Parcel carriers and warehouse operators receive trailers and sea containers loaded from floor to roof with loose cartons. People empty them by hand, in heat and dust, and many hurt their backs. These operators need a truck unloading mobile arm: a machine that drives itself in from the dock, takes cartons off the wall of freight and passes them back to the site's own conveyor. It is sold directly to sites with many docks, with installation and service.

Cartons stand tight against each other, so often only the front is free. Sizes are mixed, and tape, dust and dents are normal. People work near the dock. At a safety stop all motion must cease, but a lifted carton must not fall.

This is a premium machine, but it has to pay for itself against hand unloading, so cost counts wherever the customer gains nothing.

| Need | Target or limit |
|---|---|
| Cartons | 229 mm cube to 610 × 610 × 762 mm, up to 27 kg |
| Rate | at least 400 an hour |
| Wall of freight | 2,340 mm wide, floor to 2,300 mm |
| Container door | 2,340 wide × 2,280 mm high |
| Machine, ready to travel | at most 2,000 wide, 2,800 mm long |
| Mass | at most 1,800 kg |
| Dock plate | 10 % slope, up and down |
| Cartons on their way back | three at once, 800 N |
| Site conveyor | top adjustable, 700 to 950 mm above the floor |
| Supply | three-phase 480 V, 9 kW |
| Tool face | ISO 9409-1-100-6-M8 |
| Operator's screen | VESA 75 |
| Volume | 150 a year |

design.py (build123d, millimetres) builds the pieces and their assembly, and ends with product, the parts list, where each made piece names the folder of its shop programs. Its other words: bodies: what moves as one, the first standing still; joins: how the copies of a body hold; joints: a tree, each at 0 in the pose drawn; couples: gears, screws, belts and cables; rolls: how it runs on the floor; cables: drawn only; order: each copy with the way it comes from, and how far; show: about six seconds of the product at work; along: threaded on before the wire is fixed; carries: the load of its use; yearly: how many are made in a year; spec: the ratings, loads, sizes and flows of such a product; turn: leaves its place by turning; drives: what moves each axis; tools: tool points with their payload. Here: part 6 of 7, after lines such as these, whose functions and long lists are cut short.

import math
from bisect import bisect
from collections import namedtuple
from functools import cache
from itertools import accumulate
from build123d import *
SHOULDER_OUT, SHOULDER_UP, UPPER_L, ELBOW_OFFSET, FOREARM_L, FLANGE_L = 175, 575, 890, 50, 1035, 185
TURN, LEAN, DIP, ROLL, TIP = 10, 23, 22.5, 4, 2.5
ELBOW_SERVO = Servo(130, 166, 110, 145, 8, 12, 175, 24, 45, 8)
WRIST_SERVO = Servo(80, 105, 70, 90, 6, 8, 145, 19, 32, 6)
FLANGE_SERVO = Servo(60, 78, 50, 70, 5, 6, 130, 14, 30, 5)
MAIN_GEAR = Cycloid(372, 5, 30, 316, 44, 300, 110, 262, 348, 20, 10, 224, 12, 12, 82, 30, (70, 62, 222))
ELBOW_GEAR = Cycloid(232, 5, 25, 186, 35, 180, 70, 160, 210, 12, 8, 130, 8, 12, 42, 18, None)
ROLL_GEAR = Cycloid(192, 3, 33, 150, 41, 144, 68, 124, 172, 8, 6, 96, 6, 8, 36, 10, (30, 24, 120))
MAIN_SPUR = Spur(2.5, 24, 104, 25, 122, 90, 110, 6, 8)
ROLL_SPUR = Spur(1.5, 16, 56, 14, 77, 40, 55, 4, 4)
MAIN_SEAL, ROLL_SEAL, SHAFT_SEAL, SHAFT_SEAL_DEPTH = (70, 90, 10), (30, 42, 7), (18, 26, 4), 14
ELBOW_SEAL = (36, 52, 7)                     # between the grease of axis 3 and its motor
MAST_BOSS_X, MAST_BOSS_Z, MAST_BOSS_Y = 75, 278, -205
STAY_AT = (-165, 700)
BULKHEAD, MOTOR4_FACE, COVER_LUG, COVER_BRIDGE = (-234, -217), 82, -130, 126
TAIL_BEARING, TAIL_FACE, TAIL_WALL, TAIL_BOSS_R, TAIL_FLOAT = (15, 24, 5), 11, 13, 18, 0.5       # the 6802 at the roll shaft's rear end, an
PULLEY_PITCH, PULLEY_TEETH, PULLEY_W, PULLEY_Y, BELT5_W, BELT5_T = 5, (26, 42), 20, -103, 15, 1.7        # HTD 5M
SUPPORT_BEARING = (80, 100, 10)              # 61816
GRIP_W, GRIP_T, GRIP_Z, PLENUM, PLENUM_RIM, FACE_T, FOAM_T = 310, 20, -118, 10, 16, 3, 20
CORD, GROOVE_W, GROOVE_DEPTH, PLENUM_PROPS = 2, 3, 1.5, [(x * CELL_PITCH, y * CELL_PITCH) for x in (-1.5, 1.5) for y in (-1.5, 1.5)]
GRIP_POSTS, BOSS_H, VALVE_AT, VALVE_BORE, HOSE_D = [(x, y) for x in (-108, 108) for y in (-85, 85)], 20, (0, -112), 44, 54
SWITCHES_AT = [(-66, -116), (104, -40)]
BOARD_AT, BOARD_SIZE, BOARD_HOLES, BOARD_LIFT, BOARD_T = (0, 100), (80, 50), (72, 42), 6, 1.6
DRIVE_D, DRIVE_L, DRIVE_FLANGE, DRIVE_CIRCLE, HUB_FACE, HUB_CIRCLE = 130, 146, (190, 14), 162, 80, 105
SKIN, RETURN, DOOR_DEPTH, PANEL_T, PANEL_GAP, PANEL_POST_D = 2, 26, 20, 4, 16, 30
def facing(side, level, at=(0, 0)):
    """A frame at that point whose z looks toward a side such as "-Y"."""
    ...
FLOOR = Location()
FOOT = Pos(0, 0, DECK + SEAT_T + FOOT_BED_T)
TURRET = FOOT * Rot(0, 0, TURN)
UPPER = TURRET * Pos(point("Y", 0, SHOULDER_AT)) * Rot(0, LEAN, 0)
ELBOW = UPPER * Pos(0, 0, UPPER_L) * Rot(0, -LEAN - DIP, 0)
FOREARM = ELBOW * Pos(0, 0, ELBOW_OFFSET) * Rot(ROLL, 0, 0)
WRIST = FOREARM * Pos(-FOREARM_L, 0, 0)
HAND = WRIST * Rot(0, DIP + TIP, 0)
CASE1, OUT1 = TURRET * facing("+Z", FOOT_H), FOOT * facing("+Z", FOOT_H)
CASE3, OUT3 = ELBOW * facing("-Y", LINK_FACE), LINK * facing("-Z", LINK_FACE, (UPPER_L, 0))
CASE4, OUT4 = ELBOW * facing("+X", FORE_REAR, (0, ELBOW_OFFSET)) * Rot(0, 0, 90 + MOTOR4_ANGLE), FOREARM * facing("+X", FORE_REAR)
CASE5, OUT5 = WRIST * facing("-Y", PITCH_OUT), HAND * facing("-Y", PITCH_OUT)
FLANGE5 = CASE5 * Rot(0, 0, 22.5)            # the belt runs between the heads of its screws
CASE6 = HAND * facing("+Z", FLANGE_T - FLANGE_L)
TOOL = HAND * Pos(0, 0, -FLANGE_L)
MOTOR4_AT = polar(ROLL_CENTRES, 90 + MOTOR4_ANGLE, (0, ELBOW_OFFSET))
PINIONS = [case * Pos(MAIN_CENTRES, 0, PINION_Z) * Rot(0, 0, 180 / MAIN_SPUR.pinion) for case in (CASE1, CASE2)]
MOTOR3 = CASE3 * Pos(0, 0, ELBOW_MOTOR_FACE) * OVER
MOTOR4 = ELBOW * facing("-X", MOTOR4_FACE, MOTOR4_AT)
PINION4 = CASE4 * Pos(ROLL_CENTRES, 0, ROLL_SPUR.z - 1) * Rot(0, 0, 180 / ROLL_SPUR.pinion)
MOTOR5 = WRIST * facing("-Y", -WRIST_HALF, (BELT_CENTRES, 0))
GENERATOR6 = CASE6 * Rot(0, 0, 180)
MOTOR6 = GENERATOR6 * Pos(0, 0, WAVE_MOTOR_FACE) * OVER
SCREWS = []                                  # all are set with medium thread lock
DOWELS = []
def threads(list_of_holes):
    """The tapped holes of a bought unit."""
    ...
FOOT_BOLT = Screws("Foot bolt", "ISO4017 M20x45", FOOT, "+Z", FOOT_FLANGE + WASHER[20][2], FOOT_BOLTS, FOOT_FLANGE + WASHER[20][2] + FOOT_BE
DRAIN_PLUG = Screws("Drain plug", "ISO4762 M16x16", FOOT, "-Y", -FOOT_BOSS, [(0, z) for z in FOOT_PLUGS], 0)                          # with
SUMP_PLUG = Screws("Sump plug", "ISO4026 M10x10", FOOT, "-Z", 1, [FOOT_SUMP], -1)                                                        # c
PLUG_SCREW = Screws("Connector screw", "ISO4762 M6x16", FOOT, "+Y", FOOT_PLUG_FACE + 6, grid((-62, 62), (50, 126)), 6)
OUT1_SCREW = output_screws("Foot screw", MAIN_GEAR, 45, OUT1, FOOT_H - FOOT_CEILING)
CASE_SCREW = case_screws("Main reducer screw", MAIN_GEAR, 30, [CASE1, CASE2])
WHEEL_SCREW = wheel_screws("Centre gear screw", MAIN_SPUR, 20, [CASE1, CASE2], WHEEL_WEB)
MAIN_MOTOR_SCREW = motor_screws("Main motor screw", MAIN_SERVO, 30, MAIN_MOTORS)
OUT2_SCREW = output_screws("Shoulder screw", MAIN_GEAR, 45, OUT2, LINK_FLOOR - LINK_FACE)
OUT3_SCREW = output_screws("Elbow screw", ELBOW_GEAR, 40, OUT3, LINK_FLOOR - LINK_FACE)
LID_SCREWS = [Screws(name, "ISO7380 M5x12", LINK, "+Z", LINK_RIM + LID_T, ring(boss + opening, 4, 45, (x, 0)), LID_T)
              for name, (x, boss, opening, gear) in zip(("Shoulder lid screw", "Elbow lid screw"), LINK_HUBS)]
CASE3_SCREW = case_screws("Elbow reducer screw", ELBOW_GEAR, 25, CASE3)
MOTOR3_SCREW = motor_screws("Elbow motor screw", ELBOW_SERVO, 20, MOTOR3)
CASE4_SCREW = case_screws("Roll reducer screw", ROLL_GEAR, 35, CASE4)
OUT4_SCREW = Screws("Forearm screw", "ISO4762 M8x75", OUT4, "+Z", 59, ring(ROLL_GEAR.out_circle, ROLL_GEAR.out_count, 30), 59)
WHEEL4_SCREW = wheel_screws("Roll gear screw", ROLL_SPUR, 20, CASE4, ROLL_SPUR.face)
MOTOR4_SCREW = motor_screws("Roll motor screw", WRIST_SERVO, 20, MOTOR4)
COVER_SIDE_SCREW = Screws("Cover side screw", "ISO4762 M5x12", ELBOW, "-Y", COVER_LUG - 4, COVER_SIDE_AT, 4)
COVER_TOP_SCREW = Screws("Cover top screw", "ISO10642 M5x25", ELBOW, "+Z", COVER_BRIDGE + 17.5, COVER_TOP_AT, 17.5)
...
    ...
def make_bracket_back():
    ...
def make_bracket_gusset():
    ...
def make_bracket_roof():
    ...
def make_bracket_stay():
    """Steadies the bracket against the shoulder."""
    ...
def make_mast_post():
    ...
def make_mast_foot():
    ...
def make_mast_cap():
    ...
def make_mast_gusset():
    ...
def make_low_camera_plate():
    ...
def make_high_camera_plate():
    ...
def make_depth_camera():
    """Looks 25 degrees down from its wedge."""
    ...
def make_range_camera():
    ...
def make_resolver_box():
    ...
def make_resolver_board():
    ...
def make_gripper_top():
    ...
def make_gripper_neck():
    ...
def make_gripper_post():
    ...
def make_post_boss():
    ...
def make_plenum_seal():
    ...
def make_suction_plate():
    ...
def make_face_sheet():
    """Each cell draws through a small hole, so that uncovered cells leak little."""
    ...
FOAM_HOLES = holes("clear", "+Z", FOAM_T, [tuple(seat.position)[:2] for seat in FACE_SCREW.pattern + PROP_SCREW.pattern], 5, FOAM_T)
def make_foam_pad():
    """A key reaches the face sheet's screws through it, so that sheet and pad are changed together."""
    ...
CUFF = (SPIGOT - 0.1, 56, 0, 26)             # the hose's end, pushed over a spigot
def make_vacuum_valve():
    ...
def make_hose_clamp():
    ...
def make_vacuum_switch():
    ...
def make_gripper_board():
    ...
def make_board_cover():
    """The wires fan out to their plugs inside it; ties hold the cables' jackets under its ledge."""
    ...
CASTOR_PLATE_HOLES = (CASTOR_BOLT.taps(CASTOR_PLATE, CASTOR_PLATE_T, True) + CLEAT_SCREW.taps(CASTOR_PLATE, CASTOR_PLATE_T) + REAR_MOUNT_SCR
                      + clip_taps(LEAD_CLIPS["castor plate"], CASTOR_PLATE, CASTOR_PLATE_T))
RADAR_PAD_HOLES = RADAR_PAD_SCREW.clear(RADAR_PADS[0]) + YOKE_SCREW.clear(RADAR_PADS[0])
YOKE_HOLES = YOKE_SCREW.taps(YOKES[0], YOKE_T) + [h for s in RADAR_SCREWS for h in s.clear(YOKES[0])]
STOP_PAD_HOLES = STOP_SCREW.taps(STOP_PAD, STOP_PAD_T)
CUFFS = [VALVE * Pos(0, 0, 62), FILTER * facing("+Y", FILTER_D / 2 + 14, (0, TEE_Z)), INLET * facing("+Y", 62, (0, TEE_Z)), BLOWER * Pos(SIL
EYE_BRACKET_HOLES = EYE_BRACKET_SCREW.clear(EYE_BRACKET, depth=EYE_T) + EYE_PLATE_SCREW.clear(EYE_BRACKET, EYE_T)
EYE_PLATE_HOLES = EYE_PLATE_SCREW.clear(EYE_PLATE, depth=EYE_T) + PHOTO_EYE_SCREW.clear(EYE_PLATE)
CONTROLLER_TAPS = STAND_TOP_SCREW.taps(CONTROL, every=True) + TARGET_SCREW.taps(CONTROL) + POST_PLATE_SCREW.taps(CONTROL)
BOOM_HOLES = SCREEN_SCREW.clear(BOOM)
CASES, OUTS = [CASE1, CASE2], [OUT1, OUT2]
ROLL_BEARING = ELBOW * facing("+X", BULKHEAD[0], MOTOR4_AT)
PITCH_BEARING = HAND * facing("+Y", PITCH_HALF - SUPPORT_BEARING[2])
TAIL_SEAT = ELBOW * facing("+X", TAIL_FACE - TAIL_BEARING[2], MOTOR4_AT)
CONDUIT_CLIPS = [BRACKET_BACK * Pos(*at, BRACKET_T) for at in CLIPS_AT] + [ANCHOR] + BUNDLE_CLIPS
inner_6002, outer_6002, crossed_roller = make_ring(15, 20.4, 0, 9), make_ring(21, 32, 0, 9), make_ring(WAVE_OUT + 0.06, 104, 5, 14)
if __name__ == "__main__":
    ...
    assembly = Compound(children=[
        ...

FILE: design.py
        CASE3 * make_cycloid_case(ELBOW_GEAR, CASE3_SCREW),  # Elbow reducer case-1
        OUT3 * make_cycloid_output(ELBOW_GEAR),  # Elbow reducer carrier-1
        *cycloid_discs(ELBOW_GEAR, [OUT3]),  # Elbow reducer disc
        *crankshafts(ELBOW_GEAR, [OUT3]),  # Elbow reducer crankshaft
        *main_bearings(ELBOW_GEAR, [CASE3]),  # Elbow reducer bearing
        CASE3 * make_elbow_input(),  # Elbow reducer input-1
        CASE3 * make_ring(*ELBOW_SEAL[:2], ELBOW_GEAR.length + 3, ELBOW_GEAR.length + 3 + ELBOW_SEAL[2]),  # Elbow reducer seal-1
        MOTOR3 * make_servo_case(ELBOW_SERVO),  # Elbow motor case-1
        MOTOR3 * make_servo_rotor(ELBOW_SERVO),  # Elbow motor rotor-1
        MOTOR3 * servo_inside(ELBOW_SERVO, "stator"),  # Elbow motor stator-1
        MOTOR3 * servo_inside(ELBOW_SERVO, "brake"),  # Elbow motor brake-1
        MOTOR3 * servo_inside(ELBOW_SERVO, "resolver"),  # Elbow motor resolver-1
        *servo_bearings(ELBOW_SERVO, [MOTOR3]),  # Elbow motor bearing
        *[frame * make_servo_case(WRIST_SERVO) for frame in (MOTOR4, MOTOR5)],  # Wrist motor case
        *[frame * make_servo_rotor(WRIST_SERVO) for frame in (MOTOR4, MOTOR5)],  # Wrist motor rotor
        *[frame * servo_inside(WRIST_SERVO, "stator") for frame in (MOTOR4, MOTOR5)],  # Wrist motor stator
        *[frame * servo_inside(WRIST_SERVO, "brake") for frame in (MOTOR4, MOTOR5)],  # Wrist motor brake
        *[frame * servo_inside(WRIST_SERVO, "resolver") for frame in (MOTOR4, MOTOR5)],  # Wrist motor resolver
        *servo_bearings(WRIST_SERVO, [MOTOR4, MOTOR5]),  # Wrist motor bearing
        ELBOW * facing("+X", MOTOR4_FACE - 68, MOTOR4_AT) * make_coupling(),  # Coupling-1
        PINION4 * make_roll_shaft(),  # Roll shaft-1
        PINION4 * make_roll_pinion(),  # Roll pinion-1
        PINION4 * facing("+X", -10, (0, ROLL_PIN_Z)) * make_dowel(ROLL_PIN, 20),  # Roll pin-1
        ROLL_BEARING * inner_6002,  # Shaft bearing inner-1
        ROLL_BEARING * outer_6002,  # Shaft bearing outer-1
        TAIL_SEAT * make_ring(TAIL_BEARING[0], 18.6, 0, TAIL_BEARING[2]),  # Tail bearing inner-1
        TAIL_SEAT * make_ring(19.2, TAIL_BEARING[1], 0, TAIL_BEARING[2]),  # Tail bearing outer-1
        TAIL_SEAT * make_ring(15.1, 18, TAIL_BEARING[2], TAIL_BEARING[2] + 3),  # Tail spacer-1
        ROLL_BEARING * make_ring(*SHAFT_SEAL[:2], SHAFT_SEAL_DEPTH - SHAFT_SEAL[2], SHAFT_SEAL_DEPTH),  # Shaft seal-1
        ELBOW * facing("+X", BULKHEAD[0], (0, ELBOW_OFFSET)) * make_ring(*ROLL_SEAL[:2], 0, ROLL_SEAL[2]),  # Roll seal-1
        ROLL_WHEEL * make_roll_gear(),  # Roll gear-1
        CASE4 * make_cycloid_case(ROLL_GEAR, CASE4_SCREW),  # Roll reducer case-1
        OUT4 * make_cycloid_output(ROLL_GEAR),  # Roll reducer carrier-1
        *cycloid_discs(ROLL_GEAR, [OUT4]),  # Roll reducer disc
        *crankshafts(ROLL_GEAR, [OUT4]),  # Roll reducer crankshaft
        *main_bearings(ROLL_GEAR, [CASE4]),  # Roll reducer bearing
        CASE4 * make_hollow_input(ROLL_GEAR, ROLL_SPUR, WHEEL4_SCREW),  # Roll reducer input-1
        FOREARM * make_forearm(),  # Forearm-1
        FOREARM * make_forearm_guard(),  # Forearm guard-1

        WRIST * make_wrist_housing(),  # Wrist housing-1
        *[frame * make_wrist_cover() for frame in WRIST_COVERS],  # Wrist cover
        MOTOR5 * make_motor_plate(),  # Motor plate-1
        PULLEYS[0] * make_motor_pulley(),  # Motor pulley-1
        PULLEYS[1] * make_reducer_pulley(),  # Reducer pulley-1
        WRIST * make_wrist_belt(),  # Wrist belt-1
        FLANGE5 * make_wave_case(False),  # Pitch reducer case-1
        CASE5 * crossed_roller,  # Pitch reducer bearing-1
        CASE5 * make_wave_generator(True),  # Pitch wave generator-1
        OUT5 * make_flexspline(),  # Pitch flexspline-1
        STUB * make_stub_axle(),  # Stub axle-1
        PITCH_BEARING * make_ring(SUPPORT_BEARING[0], 88, 0, SUPPORT_BEARING[2]),  # Pitch bearing inner-1
        PITCH_BEARING * make_ring(88.6, SUPPORT_BEARING[1], 0, SUPPORT_BEARING[2]),  # Pitch bearing outer-1
        HAND * make_pitch_body(),  # Pitch body-1
        MOTOR6 * make_servo_case(FLANGE_SERVO),  # Flange motor case-1
        MOTOR6 * make_servo_rotor(FLANGE_SERVO),  # Flange motor rotor-1
        MOTOR6 * servo_inside(FLANGE_SERVO, "stator"),  # Flange motor stator-1
        MOTOR6 * servo_inside(FLANGE_SERVO, "brake"),  # Flange motor brake-1
        MOTOR6 * servo_inside(FLANGE_SERVO, "resolver"),  # Flange motor resolver-1
        *servo_bearings(FLANGE_SERVO, [MOTOR6]),  # Flange motor bearing
        CASE6 * make_wave_case(True),  # Flange reducer case-1
        CASE6 * crossed_roller,  # Flange reducer bearing-1
        GENERATOR6 * make_wave_generator(False),  # Flange wave generator-1
        CASE6 * make_flexspline(),  # Flange flexspline-1
        TOOL * make_tool_flange(),  # Tool flange-1
        TOOL * Pos(*TOOL_DOWEL, -10) * make_dowel(8, 20),  # Tool dowel-1

        GRIP_TOP * make_gripper_top(),  # Gripper top-1
        TOOL * make_gripper_neck(),  # Gripper neck-1
        *[TOOL * Pos(*at, GRIP_Z + BOSS_H) * make_gripper_post() for at in GRIP_POSTS],  # Gripper post
        *[TOOL * Pos(*at, GRIP_Z) * make_post_boss() for at in GRIP_POSTS],  # Post boss
        SUCTION * make_suction_plate(),  # Suction plate-1
        FACE_SHEET * make_face_sheet(),  # Face sheet-1
        SUCTION * Pos(0, 0, GROOVE_DEPTH - CORD / 2) * make_plenum_seal(),  # Plenum seal-1
        *[SUCTION * Pos(*at, 0) * make_ring(4.3, 10, 0, PLENUM) for at in PLENUM_PROPS],  # Plenum spacer
        FOAM * make_foam_pad(),  # Foam pad-1
        VALVE * make_vacuum_valve(),  # Vacuum valve-1
        *[frame * make_ring(*CUFF) for frame in CUFFS],  # Hose cuff
        *[frame * Pos(0, 0, 6) * make_hose_clamp() for frame in CUFFS],  # Hose clamp
        *[frame * make_cable_clip(CONDUIT_D + 1, CLIP_UP) for frame in CONDUIT_CLIPS],  # Cable clip
        TURRET * make_harness_clamp(),  # Harness clamp-1
        *[TOOL * Pos(*at, GRIP_Z) * make_vacuum_switch() for at in SWITCHES_AT],  # Vacuum switch
        *[BOARD_BASE * Pos(*at, 0) * make_ring(3.2, 6, 0, BOARD_LIFT) for at in BOARD_POINTS],  # Board spacer
        BOARD_BASE * Pos(0, 0, BOARD_LIFT) * make_gripper_board(),  # Gripper board-1
        BOARD_BASE * make_board_cover(),  # Board cover-1

        BRACKET_BACK * make_bracket_back(),  # Bracket back-1
        *[frame * make_bracket_gusset() for frame in BRACKET_GUSSETS],  # Bracket gusset
        BRACKET_ROOF * make_bracket_roof(),  # Bracket roof-1
        TURRET * facing("+Y", MAST_BOSS_Y, STAY_AT) * make_bracket_stay(),  # Bracket stay-1
        BOX * make_resolver_box(),  # Resolver box-1
        BOX * make_resolver_board(),  # Resolver board-1
        MAST_FOOT * make_mast_foot(),  # Mast foot-1
        *[frame * make_mast_post() for frame in POSTS],  # Mast post
        *[frame * make_mast_gusset() for frame in MAST_GUSSETS],  # Mast gusset
        MAST_CAP * make_mast_cap(),  # Mast cap-1
        LOW_MOUNT * make_low_camera_plate(),  # Low camera plate-1
        HIGH_MOUNT * make_high_camera_plate(),  # High camera plate-1
        *[frame * make_depth_camera() for frame in CAMERAS],  # Depth camera
        RANGER * make_range_camera(),  # Range camera-1

        *washers(FOOT_BOLT),  # Foot washer
        *washers(MAST_BOLT),  # Mast washer
        *washers(OUT2_SCREW),  # Shoulder washer
        *washers(OUT3_SCREW),  # Elbow washer
        *washers(OUT5_SCREW),  # Pitch washer
        *FOOT_BOLT.placed(),  # Foot bolt
        *DRAIN_PLUG.placed(),  # Drain plug
        *PLUG_SCREW.placed(),  # Connector screw
        *OUT1_SCREW.placed(),  # Foot screw
        *CASE_SCREW.placed(),  # Main reducer screw
        *WHEEL_SCREW.placed(),  # Centre gear screw
        *MAIN_MOTOR_SCREW.placed(),  # Main motor screw
        *OUT2_SCREW.placed(),  # Shoulder screw
        *OUT3_SCREW.placed(),  # Elbow screw
        *LID_SCREWS[0].placed(),  # Shoulder lid screw
        *LID_SCREWS[1].placed(),  # Elbow lid screw
        *CASE3_SCREW.placed(),  # Elbow reducer screw
        *MOTOR3_SCREW.placed(),  # Elbow motor screw
        *CASE4_SCREW.placed(),  # Roll reducer screw
        *OUT4_SCREW.placed(),  # Forearm screw
        *WHEEL4_SCREW.placed(),  # Roll gear screw
        *MOTOR4_SCREW.placed(),  # Roll motor screw
        *COVER_SIDE_SCREW.placed(),  # Cover side screw
        *COVER_TOP_SCREW.placed(),  # Cover top screw
        *NECK_PLUG.placed(),  # Grease plug
        *WRIST_SCREW.placed(),  # Wrist screw
        *GUARD_SCREW.placed(),  # Guard screw
        *CASE5_SCREW.placed(),  # Pitch reducer screw
        *OUT5_SCREW.placed(),  # Pitch body screw
        *MOTOR5_SCREW.placed(),  # Pitch motor screw
        *PLATE5_SCREW.placed(),  # Motor plate screw
        *STUB_SCREW.placed(),  # Stub screw
        *WRIST_COVER_SCREW.placed(),  # Wrist cover screw
        *MOTOR6_SCREW.placed(),  # Flange motor screw
        *CASE6_SCREW.placed(),  # Flange reducer screw
        *OUT6_SCREW.placed(),  # Tool flange screw
        *PINION_SET.placed(),  # Pinion set screw
        *PULLEY_SETS[0].placed(),  # Motor pulley set screw
        *PULLEY_SETS[1].placed(),  # Reducer pulley set screw
        *MAST_BOLT.placed(),  # Mast bolt
        *STAY_SCREW.placed(),  # Stay screw
        *TOOL_SCREW.placed(),  # Gripper screw
        *HARNESS_SCREW.placed(),  # Harness clamp screw
        *SUMP_PLUG.placed(),  # Sump plug
        *RELIEF_PLUG.placed(),  # Relief plug
        *MAST_FOOT_SCREW.placed(),  # Mast foot screw
        *POST_FOOT_SCREW.placed(),  # Post foot screw
        *POST_CAP_SCREW.placed(),  # Post cap screw
        *GUSSET_POST_SCREWS[0].placed(),  # Left gusset screw
        *GUSSET_POST_SCREWS[1].placed(),  # Right gusset screw
        *LOW_PLATE_SCREW.placed(),  # Low plate screw
        *HIGH_PLATE_SCREW.placed(),  # High plate screw
        *CAMERA_SCREW.placed(),  # Camera screw
        *BOX_SCREW.placed(),  # Resolver box screw
        *POST_TOP_SCREW.placed(),  # Gripper post screw
        *POST_BOTTOM_SCREW.placed(),  # Suction plate screw
        *NECK_SCREW.placed(),  # Neck screw
        *VALVE_SCREW.placed(),  # Valve screw
        *FACE_SCREW.placed(),  # Face sheet screw
        *PROP_SCREW.placed(),  # Plenum screw
        *BOARD_SCREW.placed(),  # Board screw
        *BOARD_COVER_SCREW.placed(),  # Board cover screw
        *BRACKET_BOLT.placed(),  # Bracket bolt
        *DRIVE_SCREW.placed(),  # Hub drive screw
        *WHEEL_BOLT.placed(),  # Wheel bolt
        *CASTOR_BOLT.placed(),  # Castor bolt
        *CLEAT_SCREW.placed(),  # Cleat screw
        *IDLER_SCREWS[0].placed(),  # Left idler screw
        *IDLER_SCREWS[1].placed(),  # Right idler screw
        *NOSE_SCREW.placed(),  # Sensor plate screw
        *OVAL_SCREW.placed(),  # Front camera screw
        *SCANNER_SCREW.placed(),  # Scanner screw
        *RADAR_PAD_SCREW.placed(),  # Radar pad screw
        *YOKE_SCREW.placed(),  # Yoke screw
        *RADAR_SCREWS[0].placed(),  # Radar left screw
        *RADAR_SCREWS[1].placed(),  # Radar right screw
        *STOP_SCREW.placed(),  # Stop box screw
        *BLOWER_SCREW.placed(),  # Blower screw
        *INLET_SCREW.placed(),  # Inlet stand screw
        *REAR_MOUNT_SCREW.placed(),  # Scanner mount screw
        *CORNER_SCREW.placed(),  # Corner screw
        *EYE_PLATE_SCREW.placed(),  # Eye plate screw
        *SILL_END_SCREWS[0].placed(),  # Front leg screw
        *SILL_END_SCREWS[1].placed(),  # Rear leg screw
        *SHORT_LEG_SCREW.placed(),  # Middle leg screw
        *SILL_SCREW.placed(),  # Sill screw
        *RAIL_SCREW.placed(),  # Rail screw
        *BED_SCREWS[0].placed(),  # Left bed screw
        *BED_SCREWS[1].placed(),  # Right bed screw
        *END_PLATE_SCREW.placed(),  # End plate screw
        *JACK_SCREW.placed(),  # Tension screw
        *GEARMOTOR_SCREW.placed(),  # Torque arm screw
        *SHAFT_END_SCREW.placed(),  # Shaft end screw
        *EYE_BRACKET_SCREW.placed(),  # Eye bracket screw
        *PHOTO_EYE_SCREW.placed(),  # Photo eye screw
        *STAND_FOOT_SCREW.placed(),  # Stand foot screw
        *STAND_TOP_SCREW.placed(),  # Controller screw
        *TARGET_SCREW.placed(),  # Target screw
        *POST_PLATE_SCREW.placed(),  # Screen post screw
        *SCREEN_SCREW.placed(),  # Screen screw
        *CASE_SCREW_DOWN.placed(),  # Cabinet screw
        *PANEL_SCREW.placed(),  # Panel screw
        *DIN_SCREW.placed(),  # Top-hat rail screw
        *UNIT_SCREWS["Inverter"].placed(),  # Inverter screw
        *UNIT_SCREWS["Brake chopper"].placed(),  # Brake chopper screw
        *UNIT_SCREWS["Wheel controller"].placed(),  # Wheel controller screw
        *UNIT_SCREWS["Traction supply"].placed(),  # Traction supply screw
        *UNIT_SCREWS["Vision computer"].placed(),  # Vision computer screw
    ])


# ---------------------------------------------------------------- product: pieces
GREEN, BLACK, GREY, YELLOW, ANODISED = "#12922b paint", "#17181a paint", "#4a4d52 paint", "#e8b410 plastic", "#17181a anodised"


def made(material, finish, names):
    return {name: {"folder": name.lower().replace(" ", "_"), "material": material, "finish": finish} for name in names.split(", ")}


def bought(what, *parts):
    """The parts of one bought unit: name, material, finish, grams and, if it has any, threads."""
    return {name: {"bought": what, "material": material, "finish": finish, "grams": grams, **({"threads": more[0]} if more else {})} for name, material, finish, grams, *more in parts}


def thread(male, d, pitch, a, b):
    return [{"male": male, "d": d, "pitch": pitch, "from": [0, 0, a], "to": [0, 0, b]}]


def servo(name, what, grams):
    shares = (("case", "aluminium", BLACK, 0.26), ("rotor", "steel", "steel", 0.22), ("stator", "steel", "copper", 0.36), ("brake", "steel", "steel", 0.11), ("resolver", "steel", "copper", 0.03), ("bearing", "steel", "steel", 0.01))
    return bought(what, *[(f"{name} {part}", material, finish, round(share * grams)) for part, material, finish, share in shares])


def cycloid(name, what, grams, finish, **taps):
    shares = {"case": 0.38, "carrier": 0.38, "disc": 0.08, "crankshaft": 0.0045, "bearing": 0.014, "input": 0.018}
    return bought(what, *[(f"{name} {part}", "steel", finish if part == "case" else "steel", round(share * grams), *([threads(taps[part])] if part in taps else [])) for part, share in shares.items()])


def wave(name, what, taps):
    return bought(what, (f"{name} reducer case", "steel", "steel", 1500, threads(taps)), (f"{name} reducer bearing", "steel", "steel", 170),
                  (f"{name} wave generator", "steel", "steel", 380), (f"{name} flexspline", "steel", "steel", 650, threads(OUT6_SCREW.taps(CASE6))))


ELBOW_REDUCER = "cycloidal reducer 161:1, 1080 N m, with its O-rings, motor flange, lip seal 36 x 52 x 7 and clamp hub"
M10_STUD = thread(True, 10, 1.5, 0, -13)
M22_OUTSIDE, M22_INSIDE = thread(True, 22, 1.5, 0, -16), thread(False, 22, 1.5, -SKIN, -18)
PIECES = {
    **made("structural steel S355", GREEN, "Beam floor, Beam web, Beam rib, Beam face, Beam back, Deck, Outrigger gusset, Arm seat, Wheel pad, Spine tube, Cross tube, Outrigger tube, Rear deck, Castor plate, "
                                           "Stop pad, Eye pad, Blower shelf, Wheel bracket top, Wheel bracket web, Wheel bracket gusset"),
    **made("mild steel S235", GREEN, "Sensor plate, Scanner mount, Cable tray, Radar pad, Radar hood, Bracket back, Bracket gusset, Bracket roof, Bracket stay, Shoulder lid, Elbow lid"),
    **made("mild steel S235", BLACK, "Camera hood, Radar yoke, Left rail, Right rail, Jack block, Slider bed, Eye bracket, Eye plate, Door stiffener, Stand, Stand side, Screen post foot, Screen post, Screen boom, Cabinet floor, Panel post"),
    **made("steel DC01", BLACK, "Cabinet shell, Cabinet roof, Door sill, Cabinet door"),
    **made("galvanised steel DX51D", "zinc steel", "Mounting panel"),
    **made("mild steel S235", "zinc steel", "Roller tube, Journal, Drive journal, Nut bar, Motor plate"),
    **made("aluminium 6063-T6", ANODISED, "Leg, Short leg, Sill, Crossbar, Mast post"),
    **made("aluminium 6061-T6", ANODISED, "End plate, Gripper neck, Gripper post"),
    **made("aluminium 6061-T6", BLACK, "Mast foot, Mast gusset, Mast cap, Low camera plate, High camera plate, Face sheet"),
    **made("aluminium 6061-T6", GREEN, "Gripper top, Post boss, Suction plate"),
    **made("aluminium 6061-T6", "aluminium", "Motor pulley, Reducer pulley"),
    **made("aluminium 5052-H32", BLACK, "Forearm guard"),
    **made("aluminium 5052-H32", "white paint", "Target"),
    **made("ductile iron", BLACK, "Foot"),
    **made("ductile iron", GREEN, "Turret"),
    **made("aluminium A356", GREEN, "Upper arm, Elbow housing, Motor cover, Forearm, Wrist housing, Wrist cover, Pitch body"),
    **made("alloy steel 42CrMo4", "steel", "Centre gear, Main pinion, Roll gear, Roll pinion"),
    **made("steel C45", "steel", "Roll shaft"),
    **made("steel C45", "blackened steel", "Stub axle, Tool flange"),
    **made("PA12", "black plastic", "Board cover"),
    **made("foam", "black foam", "Foam pad"),
    **made("FR4", "green", "Gripper board"),

    **servo("Main motor", "AC servo motor 400 V 2.9 kW, 18.6 N m at 1500 rpm, 3000 at most, 24 V brake, resolver, shaft seal and pilot O-ring", 22000),
    **servo("Elbow motor", "AC servo motor 400 V 1.3 kW, 8.3 N m at 1500 rpm, 4000 at most, 24 V brake, resolver, shaft seal and pilot O-ring", 8600),
    **servo("Wrist motor", "AC servo motor 400 V 0.75 kW, 2.4 N m at 3000 rpm, 5000 at most, 24 V brake, resolver", 2900),
    **servo("Flange motor", "AC servo motor 400 V 0.5 kW, 1.6 N m at 3000 rpm, 5000 at most, 24 V brake, resolver", 1700),
    **cycloid("Main reducer", "hollow cycloidal reducer 35.6:1, 3100 N m, with its O-rings", 55000, GREEN, carrier=CYCLOID_TAPS[MAIN_GEAR], input=WHEEL_SCREW.taps(CASE1, MAIN_SPUR.z - MAIN_GEAR.length - 0.3)),
    **cycloid("Elbow reducer", ELBOW_REDUCER, 13500, GREEN, carrier=CYCLOID_TAPS[ELBOW_GEAR], case=MOTOR3_SCREW.taps(CASE3, 12) + ELBOW_GREASE_WAYS),
    **bought(ELBOW_REDUCER, ("Elbow reducer seal", "rubber NBR", "black rubber", 14)),
    **cycloid("Roll reducer", "hollow cycloidal reducer 36.6:1, 265 N m, main bearing 980 N m and 1960 at a stop, with its O-rings", 8500, GREEN, input=WHEEL4_SCREW.taps(CASE4, ROLL_SPUR.z - ROLL_GEAR.length - 0.3)),
    **wave("Pitch", "strain wave reducer size 32, 100:1, 178 N m at 2000 rpm, 281 mean, 433 peak, with input shaft and crossed roller bearing", []),
    **wave("Flange", "strain wave reducer size 32, 50:1, 99 N m, with motor adapter, clamp hub and crossed roller bearing", MOTOR6_SCREW.taps(CASE6)),
    **bought("ball bearing 61816-2RS", ("Pitch bearing inner", "steel", "steel", 65), ("Pitch bearing outer", "steel", "steel", 85)),
    **{name: {"bought": "BEARING 6002"} for name in ("Shaft bearing inner", "Shaft bearing outer", "Roller bearing inner", "Roller bearing outer")},
    **{name: {"bought": "BEARING 6802"} for name in ("Tail bearing inner", "Tail bearing outer")},
    **bought("spacer ring 15.1 x 18 x 3", ("Tail spacer", "steel", "steel", 2)),
    "Oil way seal": {"bought": "ORING 14x2"},
    **bought("steel-filled epoxy levelling compound, 2 thick", ("Foot bed", "resin", "grey plastic", 750)),
    **bought("lip seal 70 x 90 x 10 NBR", ("Main seal", "rubber NBR", "black rubber", 45)),
    **bought("lip seal 30 x 42 x 7 NBR", ("Roll seal", "rubber NBR", "black rubber", 9)),
    **bought("bellows coupling 15 / 19, with clamp hubs and keyway, 10 N m", ("Coupling", "aluminium", "aluminium", 110)),
    **bought("toothed belt HTD 560-5M-15", ("Wrist belt", "rubber", "black rubber", 35)),
    **bought("heavy-duty connector, 24 power and 24 signal poles, on its plate", ("Foot connector", "aluminium", BLACK, 900)),
    **bought("sliding hose guide 64 with stud M10", ("Hose holder", "PA6", "black plastic", 110, M10_STUD)),
    **bought("split hose anchor 60, lined, with stud M10", ("Hose anchor", "PA6", "black plastic", 150, M10_STUD)),
    **bought("hose retractor 60, 270 of stroke: split case with stud M10, clamp collar, compression spring 3 x 68, 420 free",
             ("Retractor case", "PA6", "black plastic", 330, M10_STUD), ("Retractor spring", "spring steel", "blackened steel", 130), ("Retractor collar", "PA6", "black plastic", 25)),
    **bought("split swivel grommet for conduit 42, snaps into 44, grips eight leads", ("Elbow grommet", "rubber", "black rubber", 35)),
    **bought("split push-in bush 44 for conduit 42, grips eight leads", ("Harness bush", "rubber", "black rubber", 40)),
    **bought("split grommet 27 / 60 for a 12 wall", ("Beam grommet", "rubber", "black rubber", 55)),
    **bought("split grommet 6 / 16 for an 8 wall", ("Deck grommet", "rubber", "black rubber", 4)),
    **bought("clip-on edge guard for a 10 plate, 770 long", ("Floor edge guard", "rubber", "black rubber", 70)),
    **bought("clip-on edge guard for a 6 plate, 1400 long", ("Stand edge guard", "rubber", "black rubber", 100)),

    **bought("lip seal 18 x 26 x 4 NBR", ("Shaft seal", "rubber NBR", "black rubber", 3)),
    **bought("hexagon socket plug M18 x 1.5, taper thread with sealant", ("Oil plug", "steel", "zinc steel", 33, thread(True, 18, 1.5, 0, -10.5))),
    **bought("breather valve M18 x 1.5, taper thread with sealant", ("Breather", "brass", "brass", 45, thread(True, 18, 1.5, 0, -10.5))),
    **bought("grease nipple DIN 71412 A M6", ("Grease nipple", "steel", "zinc steel", 3, thread(True, 6, 1, 0, -5.5))),
    **bought("flat-sided locating pin with collar, 12 m6 x 30", ("Sword pin", "steel", "steel", 24)),
    **bought("hardened diamond locating pin, shank 8 p6 x 22, head 11.94 x 14", ("Arm dowel", "steel", "steel", 17)),
    **bought("hardened diamond locating pin, shank 5 p6 x 11, head 7.95 x 9", ("Forearm dowel", "steel", "steel", 4)),
    **bought("hardened diamond locating pin, shank 4 p6 x 8, head 5.96 x 8", ("Wrist dowel", "steel", "steel", 2)),
    **bought("dowel sleeve 16.5 x 20 x 12", ("Mast sleeve", "steel", "steel", 9)),
    **bought("ribbed insert for tube 160 x 80 x 6", ("Tube cap", "HDPE", "black plastic", 60)),
    **bought("ribbed insert for tube 40 x 20 x 2", ("Stiffener cap", "HDPE", "black plastic", 5)),
    **bought("ribbed insert for tube 50 x 50 x 3", ("Post cap", "HDPE", "black plastic", 14)),
    **bought("split cable entry 80, IP 54, with six holes", ("Left cable entry", "rubber", "black rubber", 50)),
    **bought("split cable entry 80, IP 54, with five holes", ("Middle cable entry", "rubber", "black rubber", 50)),
    **bought("split cable entry 80, IP 54, with nine holes", ("Right cable entry", "rubber", "black rubber", 50)),
    **bought("self-adhesive hollow EPDM sponge gasket 14 x 22, 40 N/m when squeezed by 3", ("Door gasket", "rubber", "black rubber", 230)),
    **bought("snap-in blanking plug 22", ("Blanking plug", "PA6", "black plastic", 3)),
    **bought("self-adhesive legend plate 52 x 22", ("Legend plate", "ABS", "black plastic", 2)),
    **bought("weld stud 6 x 35", ("Hood stud", "steel", "steel", 8)),
    **bought("lined two-piece cable cleat 22, 8 kN along the cable", ("Cable cleat", "aluminium", "aluminium", 420)),
    **bought("lock nut for a cable gland M40 x 1.5", ("Gland nut", "brass", "nickel", 24, thread(False, 40, 1.5, 0, 5))),
    **bought("cable gland M40 x 1.5, 19 to 28, IP 68", ("Mains gland", "brass", "nickel", 190, thread(True, 40, 1.5, 0, -10))),
    **bought("lined harness clamp 62 on its stand-off", ("Harness clamp", "PA6-GF30", "black plastic", 60)),
    **bought("conduit clip 29 with stud M6", ("Cable clip", "PA6", "black plastic", 6, thread(True, 6, 1, 0, -7))),
    **bought("lined cable clip, 6 to 12, with stud M6", ("Lead clip", "PA6", "black plastic", 4, thread(True, 6, 1, 0, -7))),
    **bought("snap-in filter fan 24 V 8 W, 120 m3/h", ("Filter fan", "ABS V0", "black plastic", 520)),
    **bought("snap-in outlet filter", ("Outlet filter", "ABS V0", "black plastic", 160)),
    **bought("weld-on earthing boss with its screw M6 and lock washer", ("Earth boss", "steel", "zinc steel", 60)),
    **bought("ribbed insert for tube 160 x 80 x 8", ("Outrigger cap", "HDPE", "black plastic", 60)),
    "Foot dowel": {"bought": "ISO2338 12x30"}, "Tool dowel": {"bought": "ISO2338 8x20"},
    "Foot washer": {"bought": "ISO7089 M20"}, "Mast washer": {"bought": "ISO7089 M16"}, "Shoulder washer": {"bought": "ISO7089 M12"}, "Elbow washer": {"bought": "ISO7089 M12"}, "Pitch washer": {"bought": "ISO7089 M6"},
    "Eye bracket nut": {"bought": "ISO4032 M6"},
    "Bed nut": {"bought": "ISO7040 M5"}, "Tension nut": {"bought": "ISO4035 M8"}, "Roll pin": {"bought": "ISO2338 4x20"},
    **bought("resolver converter, six channels, 24 V", ("Resolver box", "aluminium", BLACK, 900, threads(BOX_SCREW.taps(BOX, 12))), ("Resolver board", "FR4", "green", 80)),
    **bought("depth camera 24 V 6 W", ("Depth camera", "aluminium", "#8d9094 paint", 420, threads(CAMERA_SCREW.taps(CAMERAS[0])))),
    **bought("time-of-flight camera 24 V 15 W", ("Range camera", "aluminium", BLACK, 750, threads(CAMERA_SCREW.taps(CAMERAS[0])))),
    **bought("vacuum and release valve DN 44, open without current, solenoid 24 V 8 W, with its flange O-ring", ("Vacuum valve", "aluminium", "#2a2b2e paint", 520, threads(VALVE_SCREW.taps(VALVE)))),
    **bought("swivel cuff 50, in which the wire-reinforced hose turns", ("Hose cuff", "rubber", "black rubber", 18)),
    **bought("O-ring 350 x 2 NBR", ("Plenum seal", "rubber NBR", "black rubber", 4)),
    **bought("spacer 4.3 x 10 x 10", ("Plenum spacer", "aluminium", "aluminium", 2)),
    **bought("hose clamp 50 to 60", ("Hose clamp", "stainless steel", "stainless steel", 45)),
    **bought("vacuum switch 24 V, M10, with its sealing ring", ("Vacuum switch", "stainless steel", BLACK, 60, thread(True, 10, 1.5, 0, -9))),
    **bought("spacer 3.2 x 6 x 6", ("Board spacer", "PA6", "white plastic", 0.2)),

    **bought("wheel drive: servo motor 48 V 1 kW with brake and encoder on a planetary hub gearbox 90:1", ("Hub drive", "steel", GREEN, 15500),
             ("Wheel hub", "steel", "steel", 3500, threads(WHEEL_BOLT.taps(HUBS[0], HUB_FACE - 60)))),
    **bought("drive wheel 300 x 95, polyurethane on cast iron, 2500 kg", ("Wheel centre", "cast iron", BLACK, 11000), ("Tyre", "rubber", "#4b3a30 rubber", 2200)),
    **bought("swivel castor 280, polyurethane, 1500 kg", ("Castor top", "steel", "zinc steel", 3900), ("Castor fork", "steel", "zinc steel", 5600), ("Castor wheel", "rubber", "#4b3a30 rubber", 9500)),
    **bought("navigation camera 24 V 5 W", ("Front camera", "aluminium", BLACK, 900, threads(OVAL_SCREW.taps(OVAL)))),
    **bought("safety laser scanner 24 V 7 W, 275 degrees, fields to 5.5 m", ("Scanner base", "aluminium", BLACK, 700, threads(SCANNER_SCREW.taps(SCANNERS[0]))), ("Scanner body", "aluminium", YELLOW, 600), ("Scanner window", "PC", "black plastic", 150)),
    **bought("safety radar sensor 24 V 3 W", ("Radar", "PA6", YELLOW, 300, threads([h for s in RADAR_SCREWS for h in s.taps(RADARS[0])]))),
    **bought("emergency stop station, two break contacts 24 V 3 A", ("Stop box", "PC", "black plastic", 130), ("Stop lid", "PC", YELLOW, 80), ("Stop button", "PC", "red plastic", 30)),
    **bought("eye bolt DIN 580 M12", ("Eye bolt", "steel", "blackened steel", 170, thread(True, 12, 1.75, 0, -20))),
    **bought("two-stage high-pressure side channel blower 480 V 2.2 kW, 120 m3/h, 47 kPa, with thermal switch and silencers", ("Blower", "aluminium", "aluminium", 40000)),
    **bought("vacuum inlet set DN 50 on its stand: air filter with gauge, non-return flap and relief valve at 45 kPa",
             ("Inlet stand", "aluminium", BLACK, 900), ("Relief valve", "aluminium", "aluminium", 900), ("Filter", "aluminium", "aluminium", 900), ("Filter gauge", "ABS", "black plastic", 60)),
    **bought("die-cast corner bracket 40 for profile 45", ("Corner bracket", "aluminium", BLACK, 45)),
    **bought("conveyor belt 600 x 3, rough top, closed on the conveyor by a wire-hook splice", ("Belt", "rubber", "#3b3e42 rubber", 8000)),
    **bought("parallel-shaft gear motor with hollow shaft, 480 V 0.37 kW, 250 rpm, 12 N m, frame IEC 71", ("Gearmotor", "aluminium", BLACK, 8000), ("Gearmotor shaft", "steel", "steel", 220)),
    **bought("parallel key DIN 6885 5 x 5 x 35", ("Roller key", "steel", "steel", 7)),
    **bought("wide washer 5.5 x 24 x 2", ("Shaft end washer", "steel", "zinc steel", 6)),
    **bought("spacer ring 15.1 x 20 x 3.5", ("Shaft spacer", "steel", "steel", 4)),
    **bought("conveyor idler 16 x 612 on ball bearings, axle 8 tapped M5", ("Idler axle", "steel", "zinc steel", 240, threads(IDLER_TAPS)), ("Idler tube", "steel", "zinc steel", 250)),
    **bought("photoelectric sensor 24 V", ("Photo eye", "PC", "black plastic", 40, threads(PHOTO_EYE_SCREW.taps(PHOTO_EYE)))),

    **bought("six-axis robot controller 480 V 13 kVA, with two-channel safe stop input, safe zones, brake outputs and filter fan", ("Controller case", "steel", GREY, 88000, threads(CONTROLLER_TAPS)), ("Servo amplifier", "aluminium", "aluminium", 7000), ("Control computer", "steel", "zinc steel", 12000)),
    **bought("operator screen 13 inch 24 V 25 W, VESA 75", ("Screen housing", "aluminium", "#a9a9ab paint", 1500, threads(SCREEN_SCREW.taps(SCREEN))), ("Screen glass", "glass", "#c4c4c6 plastic", 280)),
    **bought("top-hat rail EN 60715 35 x 7.5 x 540", ("Top-hat rail", "steel", "zinc steel", 180)),
    **{name: {"bought": what + ", with its rail clip", "material": "PC", "finish": finish, "grams": grams} for name, what, finish, grams in (
        ("Breaker", "circuit breaker, three poles, 480 V 16 A", "white plastic", 380), ("Contactor", "safety contactor 480 V 32 A, coil 24 V", "grey plastic", 600),
        ("Residual current breaker", "residual current breaker, type B, 480 V 40 A, 30 mA", "white plastic", 480), ("Circuit protector", "electronic fuse 24 V, eight channels of 2 to 15 A", "grey plastic", 250),
        ("Fuse block", "fuse block 60 V DC 125 A, three ways of 32 A, and the return terminal", "grey plastic", 350),
        ("Field module", "input and output module 24 V, each port fused at 2 A", "grey plastic", 220),
        ("Terminal block", "terminal block with earth, 600 V 41 A", "grey plastic", 180), ("Logic supply", "power supply 24 V 20 A", "grey plastic", 1000),
        ("Safety controller", "safety controller 24 V", YELLOW, 700), ("Network switch", "Ethernet switch, eight ports, 24 V", "blue plastic", 650))},
    **{name: {"bought": what, "material": "aluminium", "finish": GREY, "grams": grams} for name, what, grams in (
        ("Inverter", "frequency inverter 480 V 2.2 kW with safe torque off", 1800), ("Wheel controller", "servo drive 48 V 25 A, 50 A peak, with 24 V logic input, safe torque off and brake output", 1200),
        ("Brake chopper", "brake chopper 48 V with its resistor, 300 W, 4 kW for 10 s", 1900),
        ("Traction supply", "power supply 3 x 480 V to 48 V 105 A", 7500), ("Vision computer", "industrial computer 24 V 200 W, with current-limited camera ports", 7000))},
    **bought("isolator knob, lockable", ("Isolator knob", "PC", "red plastic", 60, M22_OUTSIDE)),
    **bought("isolator, three poles, 480 V 40 A", ("Isolator", "PC", "grey plastic", 250, M22_INSIDE)),
    **bought("emergency stop button 22", ("Rear stop button", "PC", "red plastic", 50, M22_OUTSIDE)),
    **bought("guarded push button 22", ("Start button", "PC", "blue plastic", 35, M22_OUTSIDE)),
    **bought("push button 22", ("Push button", "PC", "white plastic", 25, M22_OUTSIDE)),
    **bought("selector 22", ("Selector", "PC", "black plastic", 30, M22_OUTSIDE)),
    **bought("contact block 24 V 3 A with its nut", ("Contact block", "PC", "grey plastic", 35, M22_INSIDE)),
    # the handle's escutcheon is drawn in one with it
    **bought("cabinet handle with key lock", ("Door handle", "zinc", BLACK, 260, M22_OUTSIDE)),
    **bought("hardened latch cam with thread lock", ("Latch cam", "steel", "zinc steel", 110, thread(False, 22, 1.5, -SKIN - 0.3, -16))),
    **bought("weld-on lift-off hinge 80, pin half", ("Hinge pin", "steel", BLACK, 55)),
    **bought("weld-on lift-off hinge 80, socket half", ("Hinge socket", "steel", BLACK, 40)),
    **{s.name: {"bought": f"ISO2338 {s.d}x{s.length}"} for s in DOWELS if not s.diamond},

    **{s.name: {"bought": s.standard} for s in SCREWS}}


# ---------------------------------------------------------------- product: bodies, joints and drives
def each(name, *numbers):
    return [f"{name}-{n}" for n in numbers]


def one(names, n=1):
    return [f"{name}-{n}" for name in names.split(", ")]


def upto(name, count):
    return each(name, *range(1, count + 1))


def copies(*sets):
    return [name for screws in sets for name in screws.copies]


def stator(name, n=1):
    return one(", ".join(f"{name} motor {part}" for part in ("case", "stator", "brake", "resolver")), n) + each(f"{name} motor bearing", 2 * n - 1, 2 * n)


def motor(name, n=1):
    return stator(name, n) + one(f"{name} motor rotor", n)


def reducer_case(name, n=1):
    return one(f"{name} reducer case", n) + each(f"{name} reducer bearing", 2 * n - 1, 2 * n)


def carrier(name, n=1):
    return one(f"{name} reducer carrier", n) + each(f"{name} reducer disc", 2 * n - 1, 2 * n) + each(f"{name} reducer crankshaft", 3 * n - 2, 3 * n - 1, 3 * n)


def reducer(name, n=1):
    return reducer_case(name, n) + carrier(name, n) + one(f"{name} reducer input", n)


def toward(frame, side="+Z"):
    return [round(c, 6) + 0 for c in Plane(frame * facing(side, 0)).z_dir]


def where(frame, *at):
    return [round(c, 3) + 0 for c in (frame * Pos(*at)).position]


def hinge(name, on, moves, frame, side="+Z", **more):
    return {"name": name, "type": "hinge", "on": on, "moves": moves, "at": where(frame), "axis": toward(frame, side), **more}


DOOR_CONTROLS = one("Rear stop button, Push button, Blanking plug") + upto("Start button", 2) + upto("Selector", 2) + upto("Legend plate", len(LEGENDS_Z))
ENTRY_COPIES = one("Left cable entry, Middle cable entry, Right cable entry")
RETRACTOR_COPIES = one("Retractor case, Retractor spring, Retractor collar")
SHOULDER_WASHERS, ELBOW_WASHERS = upto("Shoulder washer", MAIN_GEAR.out_count), upto("Elbow washer", ELBOW_GEAR.out_count)
BODIES = {
    "chassis": ["Deck-1"],
    **{f"{side} wheel": one("Wheel hub, Wheel centre, Tyre", k + 1) + WHEEL_BOLT.of(k) for k, side in enumerate(("left", "right"))},
    **{f"{name.lower()} {n}": [f"{name}-{n}"] for name in ("Castor fork", "Castor wheel", "Idler tube") for n in (1, 2)},
    "front roller": ["Roller tube-1"] + upto("Journal", 2) + upto("Roller bearing inner", 2),
    "rear roller": ["Roller tube-2", "Journal-3"] + one("Drive journal, Roller key, Gearmotor shaft, Shaft spacer, Shaft end washer, Shaft end screw") + each("Roller bearing inner", 3, 4),
    "door": ["Cabinet door-1", "Door stiffener-1", "Door gasket-1", "Earth boss-2"] + upto("Stiffener cap", 2) + upto("Hinge socket", 2) + DOOR_CONTROLS + upto("Contact block", len(CONTROLS)),
    "latch": one("Door handle, Latch cam"),
    "turret": one("Turret, Harness clamp, Bracket back, Bracket roof, Bracket stay, Resolver box, Resolver board, Mast foot, Mast cap, Low camera plate, High camera plate, Range camera") + ["Hose anchor-2"]
    + [c for n in (1, 2) for c in reducer_case("Main", n) + stator("Main", n) + one("Main seal, Bracket gusset, Cable clip, Mast post, Mast gusset, Depth camera, Mast washer, Mast sleeve, Mast dowel, Oil plug, Breather", n)]
    + copies(HARNESS_SCREW, CASE_SCREW, MAIN_MOTOR_SCREW, MAST_BOLT, STAY_SCREW, BOX_SCREW, MAST_FOOT_SCREW, POST_FOOT_SCREW, POST_CAP_SCREW, *GUSSET_POST_SCREWS, LOW_PLATE_SCREW, HIGH_PLATE_SCREW, CAMERA_SCREW),
    **{f"input {n}": one("Main reducer input, Centre gear", n) + WHEEL_SCREW.of(n - 1) for n in (1, 2)},
    **{f"rotor {n}": one("Main motor rotor, Main pinion", n) + PINION_SET.of(n - 1) for n in (1, 2)},
    "upper arm": one("Upper arm, Shoulder lid, Elbow lid, Elbow grommet") + ["Hose anchor-3"] + carrier("Main", 2) + carrier("Elbow") + copies(OUT2_SCREW, OUT3_SCREW, *LID_SCREWS)
    + SHOULDER_WASHERS + ELBOW_WASHERS + ARM_DOWEL.copies[1:],
    "elbow": one("Elbow housing, Motor cover, Harness bush, Hose holder, Shaft bearing outer, Tail bearing outer, Shaft seal, Roll seal, Elbow reducer seal") + upto("Grease nipple", 2) + reducer_case("Elbow") + stator("Elbow") + reducer_case("Roll") + stator("Wrist")
    + copies(CASE3_SCREW, MOTOR3_SCREW, CASE4_SCREW, MOTOR4_SCREW, COVER_SIDE_SCREW, COVER_TOP_SCREW, NECK_PLUG, RELIEF_PLUG),
    "rotor 3": one("Elbow motor rotor, Elbow reducer input"),
    "rotor 4": one("Wrist motor rotor, Coupling, Roll shaft, Roll pinion, Roll pin, Shaft bearing inner, Tail bearing inner, Tail spacer"),
    "input 4": one("Roll reducer input, Roll gear") + WHEEL4_SCREW.copies,
    "forearm": one("Forearm, Forearm guard, Wrist housing, Motor plate, Wrist belt, Pitch reducer case, Pitch reducer bearing, Stub axle, Pitch bearing inner") + upto("Wrist cover", 2) + carrier("Roll") + stator("Wrist", 2)
    + RETRACTOR_COPIES + copies(FOREARM_DOWEL, OUT4_SCREW, WRIST_SCREW, GUARD_SCREW, CASE5_SCREW, MOTOR5_SCREW, PLATE5_SCREW, STUB_SCREW, WRIST_COVER_SCREW),
    "rotor 5": ["Wrist motor rotor-2", "Motor pulley-1"] + PULLEY_SETS[0].copies,
    "input 5": one("Pitch wave generator, Reducer pulley") + PULLEY_SETS[1].copies,
    "hand": one("Pitch body, Pitch flexspline, Pitch bearing outer, Flange reducer case, Flange reducer bearing, Wrist dowel") + upto("Pitch washer", 8) + stator("Flange") + copies(OUT5_SCREW, MOTOR6_SCREW, CASE6_SCREW),
    "rotor 6": one("Flange motor rotor, Flange wave generator"),
    "gripper": one("Flange flexspline, Tool flange, Tool dowel, Gripper top, Gripper neck, Suction plate, Face sheet, Foam pad, Plenum seal, Vacuum valve, Hose cuff, Hose clamp, Gripper board, Board cover") + upto("Plenum spacer", 4)
    + ["Wrist dowel-2"] + upto("Gripper post", 4) + upto("Post boss", 4) + upto("Vacuum switch", 2) + upto("Board spacer", 4)
    + copies(OUT6_SCREW, TOOL_SCREW, POST_TOP_SCREW, POST_BOTTOM_SCREW, NECK_SCREW, VALVE_SCREW, FACE_SCREW, PROP_SCREW, BOARD_SCREW, BOARD_COVER_SCREW)}


def joined(how, *rows):
    """Each row: a copy, then those that are joined to it."""
    return [[other, first, how] for first, *others in rows for other in others]


CLIPPED = [[f"Top-hat rail-{rail + 1}", f"{name}-{k + 1}"] for name, (w, h, d, places) in ON_RAILS.items() for k, (rail, x) in enumerate(places)]
JOINS = (joined("weld", ["Beam floor-1", "Beam face-1", "Beam back-1"] + upto("Beam web", 2) + upto("Beam rib", 2) + upto("Wheel pad", 2), ["Beam face-1"] + upto("Beam rib", 2),
                ["Deck-1", "Beam face-1", "Beam back-1", "Arm seat-1", "Stop pad-1", "Eye pad-1"] + upto("Beam web", 2) + upto("Beam rib", 2) + upto("Outrigger gusset", 2), ["Beam web-1"] + upto("Outrigger gusset", 2),
                *[[spine, "Beam back-1", "Arm seat-1", "Rear deck-1", "Castor plate-1"] + upto("Cross tube", 3) for spine in upto("Spine tube", 2)], ["Spine tube-1", "Outrigger tube-1", "Blower shelf-1"],
                ["Cable tray-1"] + upto("Cross tube", 2),
                *[[f"Wheel bracket {part}-{n}"] + each("Wheel bracket gusset", 2 * n - 1, 2 * n) for n in (1, 2) for part in ("top", "web")], *[one("Wheel bracket top, Wheel bracket web", n) for n in (1, 2)],
                ["Camera hood-1", "Sensor plate-1", "Hood stud-1"], *[[stand] + upto("Stand side", 2) for stand in upto("Stand", 2)],
                ["Radar pad-2", "Radar hood-1"], one("Screen post, Screen post foot, Screen boom"),
                ["Left rail-1", "Jack block-1"], ["Right rail-1", "Jack block-2"], ["Rear deck-1", "Earth boss-3"],
                ["Cabinet shell-1", "Cabinet floor-1", "Cabinet roof-1", "Earth boss-1"] + upto("Door sill", 2) + upto("Panel post", 4) + upto("Hinge pin", 2), one("Cabinet floor, Door sill"), ["Cabinet roof-1", "Door sill-2"],
                ["Cabinet door-1", "Door stiffener-1", "Earth boss-2"] + upto("Hinge socket", 2),
                ["Bracket back-1", "Bracket roof-1"] + upto("Bracket gusset", 2), ["Bracket roof-1"] + upto("Bracket gusset", 2),
                ["Roller tube-1"] + upto("Journal", 2), ["Roller tube-2", "Journal-3", "Drive journal-1"])
         # dowels (m6), lip seals and the roll shaft's bearings are tight by their tolerances and drawn size on size
         + joined("press", *[one("Spine tube, Tube cap", n) for n in (1, 2)], one("Outrigger tube, Outrigger cap"), one("Screen post, Post cap"), ["Door stiffener-1"] + upto("Stiffener cap", 2),
                  *zip(one("Vacuum valve, Filter, Relief valve, Blower"), upto("Hose cuff", len(CUFFS))),
                  one("Arm seat, Foot dowel, Sword pin"), ["Tool flange-1", "Tool dowel-1"], ["Turret-1"] + upto("Main seal", 2) + upto("Mast sleeve", 2), one("Elbow housing, Roll seal, Shaft seal, Shaft bearing outer, Harness bush"),
                  *zip(one("Foot, Upper arm, Upper arm, Forearm, Forearm, Pitch body, Tool flange"), copies(ARM_DOWEL, FOREARM_DOWEL, WAVE_DOWEL)),
                  ["Bracket roof-1"] + MAST_DOWEL.copies,
                  one("Roll shaft, Shaft bearing inner, Tail bearing inner, Roll pin"), ["Pitch body-1", "Pitch bearing outer-1"], ["Stub axle-1", "Pitch bearing inner-1"], ["Drive journal-1", "Roller bearing inner-4", "Roller key-1"],
                  *[one("End plate, Roller bearing outer", n) for n in range(1, 5)], *zip(upto("Journal", 3), upto("Roller bearing inner", 3)))
         + joined("snap", ["Elbow lid-1", "Elbow grommet-1"], one("Beam back, Beam grommet"), one("Rear deck, Deck grommet"), one("Cabinet door, Blanking plug"), one("Cabinet shell, Filter fan, Outlet filter") + ENTRY_COPIES)
         + joined("clamp", ["Coupling-1", "Roll shaft-1", "Wrist motor rotor-1"], *zip(upto("Hose cuff", len(CUFFS)), upto("Hose clamp", len(CUFFS))),
                  ["Beam floor-1"] + upto("Floor edge guard", 2), *[one("Stand, Stand edge guard", n) for n in (1, 2)],
                  one("Elbow motor rotor, Elbow reducer input"), one("Flange motor rotor, Flange wave generator"), *CLIPPED)
         + joined("glue", ["Face sheet-1", "Foam pad-1"], one("Arm seat, Foot bed"), one("Cabinet door, Door gasket") + upto("Legend plate", len(LEGENDS_Z))))

AXES = {"turn": (-185, 185, TURN - 90), "shoulder": (-175, 60, -90 - LEAN), "elbow": (-120, 165, 90 + LEAN + DIP), "twist": (-180, 180, ROLL), "pitch": (-125, 125, 90 - DIP - TIP), "flange": (-350, 350, 0)}
RANGE = {name: [low - now, high - now] for name, (low, high, now) in AXES.items()}
JOINTS = [
    hinge("turn", "chassis", "turret", FOOT, range=RANGE["turn"]),
    hinge("shoulder", "turret", "upper arm", UPPER, "-Y", range=RANGE["shoulder"]),
    hinge("elbow", "upper arm", "elbow", ELBOW, "-Y", range=RANGE["elbow"]),
    hinge("twist", "elbow", "forearm", OUT4, range=RANGE["twist"]),
    hinge("pitch", "forearm", "hand", WRIST, "-Y", range=RANGE["pitch"]),
    hinge("flange", "hand", "gripper", TOOL, range=RANGE["flange"]),
    *[hinge(f"{part} {k + 1}", "turret", f"{part} {k + 1}", frames[k]) for k in (0, 1) for part, frames in (("input", CASES), ("rotor", PINIONS))],
    *[hinge(name, on, name, frame) for name, on, frame in (("rotor 3", "elbow", CASE3), ("input 4", "elbow", CASE4), ("rotor 4", "elbow", PINION4), ("input 5", "forearm", CASE5), ("rotor 5", "forearm", MOTOR5), ("rotor 6", "hand", CASE6))],
    *[hinge(name, "chassis", name, frame, "+X") for name, frame in (("left wheel", Pos(where(HUBS[0]))), ("right wheel", Pos(where(HUBS[1]))), ("front roller", ROLLERS[0]), ("rear roller", ROLLERS[1]))],
    *[hinge(f"swivel {k + 1}", "chassis", f"castor fork {k + 1}", frame) for k, frame in enumerate(CASTORS)],
    *[hinge(f"castor wheel {k + 1}", f"castor fork {k + 1}", f"castor wheel {k + 1}", frame, "+X") for k, frame in enumerate(CASTOR_WHEELS)],
    *[hinge(f"idler {k + 1}", "chassis", f"idler tube {k + 1}", frame, "+X") for k, frame in enumerate(IDLERS)],
    hinge("latch", "door", "latch", HANDLE, holds_by=["Latch cam-1", "Cabinet shell-1"]),
    hinge("door", "chassis", "door", HINGES[0], "-Z", range=[0, 210], after={"latch": 90}, lifts_off=True)]

COUPLES = [
    {"follows": "input 1", "drive": "turn", "ratio": -35.6, "between": one("Main reducer input, Main reducer carrier"), "unit": True},
    {"follows": "input 2", "drive": "shoulder", "ratio": 35.6, "between": one("Main reducer input, Main reducer carrier", 2), "unit": True},
    *[{"follows": f"rotor {n}", "drive": f"input {n}", "ratio": -MAIN_SPUR.wheel / MAIN_SPUR.pinion, "between": one("Main pinion, Centre gear", n)} for n in (1, 2)],
    {"follows": "rotor 3", "drive": "elbow", "ratio": -161, "between": one("Elbow reducer input, Elbow reducer carrier"), "unit": True},
    {"follows": "input 4", "drive": "twist", "ratio": 36.6, "between": one("Roll reducer input, Roll reducer carrier"), "unit": True},
    {"follows": "rotor 4", "drive": "input 4", "ratio": -ROLL_SPUR.wheel / ROLL_SPUR.pinion, "between": one("Roll pinion, Roll gear")},
    {"follows": "input 5", "drive": "pitch", "ratio": -100, "between": one("Pitch wave generator, Pitch flexspline"), "unit": True},
    {"follows": "rotor 5", "drive": "input 5", "between": one("Motor pulley, Reducer pulley"), "belt": "Wrist belt-1"},
    {"follows": "rotor 6", "drive": "flange", "ratio": -50, "between": one("Flange wave generator, Flange flexspline"), "unit": True},
    # a flat belt, which drives by friction
    {"follows": "front roller", "drive": "rear roller", "between": upto("Roller tube", 2), "belt": "Belt-1"},
    *[{"follows": f"idler {n}", "drive": "rear roller", "between": [f"Idler tube-{n}", "Roller tube-2"], "belt": "Belt-1", "crossed": True} for n in (1, 2)]]


def drive(joint, by, torque, rpm, ratio, efficiency, overload=2.4, brake=True, reducer=math.inf, reducer_peak=math.inf):
    """Rated by the motor, or by the reducer where that bears less."""
    rated = min(torque * ratio * efficiency, reducer)
    return {"joint": joint, "by": by, "rated": round(rated), "peak": round(min(overload * rated, reducer_peak)), "speed": round(6 * rpm / ratio), "brake": brake}


DRIVES = [
    *[drive(joint, one("Main motor stator, Main motor rotor", n), 18.6, 3000, 35.6 * MAIN_SPUR.wheel / MAIN_SPUR.pinion, 0.85) for n, joint in ((1, "turn"), (2, "shoulder"))],
    drive("elbow", one("Elbow motor stator, Elbow motor rotor"), 8.3, 3750, 161, 0.85, reducer=1080),
    drive("twist", one("Wrist motor stator, Wrist motor rotor"), 2.4, 4750, 36.6 * ROLL_SPUR.wheel / ROLL_SPUR.pinion, 0.8),
    drive("pitch", one("Wrist motor stator, Wrist motor rotor", 2), 2.4, 5000, 100 * PULLEY_TEETH[1] / PULLEY_TEETH[0], 0.65, reducer=281, reducer_peak=433),
    drive("flange", one("Flange motor stator, Flange motor rotor"), 1.6, 2800, 50, 0.8),
    *[drive(f"{side} wheel", one("Hub drive, Wheel hub", k + 1), 3.2, 2600, 90, 0.9, 2.2) for k, side in enumerate(("left", "right"))],
    drive("rear roller", one("Gearmotor, Gearmotor shaft"), 12, 250, 1, 1, 2, False)]


# ---------------------------------------------------------------- product: order of assembly
def put(names, frame=FLOOR, side="+Z", travel=80):
    return {"put": one(names) if isinstance(names, str) else names, "from": toward(frame, side), "travel": travel}


def screw(*sets, k=None, travel=0):
    """A step for each frame of each set, or for the k-th only."""
    return [put(s.of(n), s.seats[n * len(s.pattern)], travel=travel or s.length + 4) for s in sets for n in (range(len(s.frames)) if k is None else [k])]


def screw_sideways(screws, frame):
    """Screws in a ring about the frame's z that come in from the side, because something stands in line with them."""
    outward = lambda seat: Plane(frame).from_local_coords(Vector(*tuple((frame.inverse() * seat).position)[:2]).normalized() * 70) - frame.position
    return [{"put": [name], "path": [[c * (screws.length + 12) for c in toward(seat)], where(Pos(outward(seat)))]} for name, seat in zip(screws.copies, screws.seats)]


def aside(name, first, *steps, then):
    """A group that is built on the bench, and the step that puts it in."""
    return [{"group": name, "steps": [{"put": one(first) if isinstance(first, str) else first}, *steps]}, put([f"@{name}"], *then)]


def wheel_steps(k):
    n = k + 1
    return [*aside(f"wheel bracket {n}", [f"Wheel bracket top-{n}"], put([f"Wheel bracket web-{n}"], side="-Z"), *[put([f"Wheel bracket gusset-{2 * k + j}"], SIDES[k], side) for j, side in ((1, "-Y"), (2, "+Y"))],
                   put(one("Hub drive, Wheel hub", n), HUBS[k], travel=200), *screw(DRIVE_SCREW, k=k), then=(FLOOR, "-Z", 40)),
            *screw(BRACKET_BOLT, k=k), put(one("Wheel centre, Tyre", n), HUBS[k], travel=120), *screw(WHEEL_BOLT, k=k)]


def radar_steps(k):
    n = k + 1
    yoke = aside(f"radar {n}", [f"Radar yoke-{n}"], put([f"Radar-{n}"]), *screw(*RADAR_SCREWS, k=k), then=(FLOOR, "-Y", 120))
    return [*aside(f"radar stand {n}", [f"Radar pad-{n}"], *([put("Radar hood")] if k else []), *yoke, *screw(YOKE_SCREW, k=k), then=(FLOOR, "+Z", 180)), *screw(RADAR_PAD_SCREW, k=k)]


def roller_steps(k):
    journals, steps = (upto("Journal", 2), ["Journal-3", "Drive journal-1"])[k], []
    for journal, n in zip(journals, (2 * k + 1, 2 * k + 2)):
        steps += [put([journal], END_PLATES[n - 1], travel=30)]
    return [*aside(f"roller {k + 1}", [f"Roller tube-{k + 1}"], *steps, then=(FLOOR, "+Z", 80)),
            *[step for n in (2 * k + 1, 2 * k + 2) for step in (*aside(f"end plate {n}", [f"End plate-{n}"], put(one("Roller bearing inner, Roller bearing outer", n), END_PLATES[n - 1], "-Z", 15), then=(END_PLATES[n - 1], "+Z", 78)),
                                                                *screw(END_PLATE_SCREW, k=n - 1))]]


def main_reducer_steps(k):
    return [*aside(f"reducer {k + 1}", reducer("Main", k + 1), put([f"Centre gear-{k + 1}"], CASES[k], travel=120), *screw(WHEEL_SCREW, k=k), then=(CASES[k], "-Z", 240)), *screw(CASE_SCREW, k=k)]
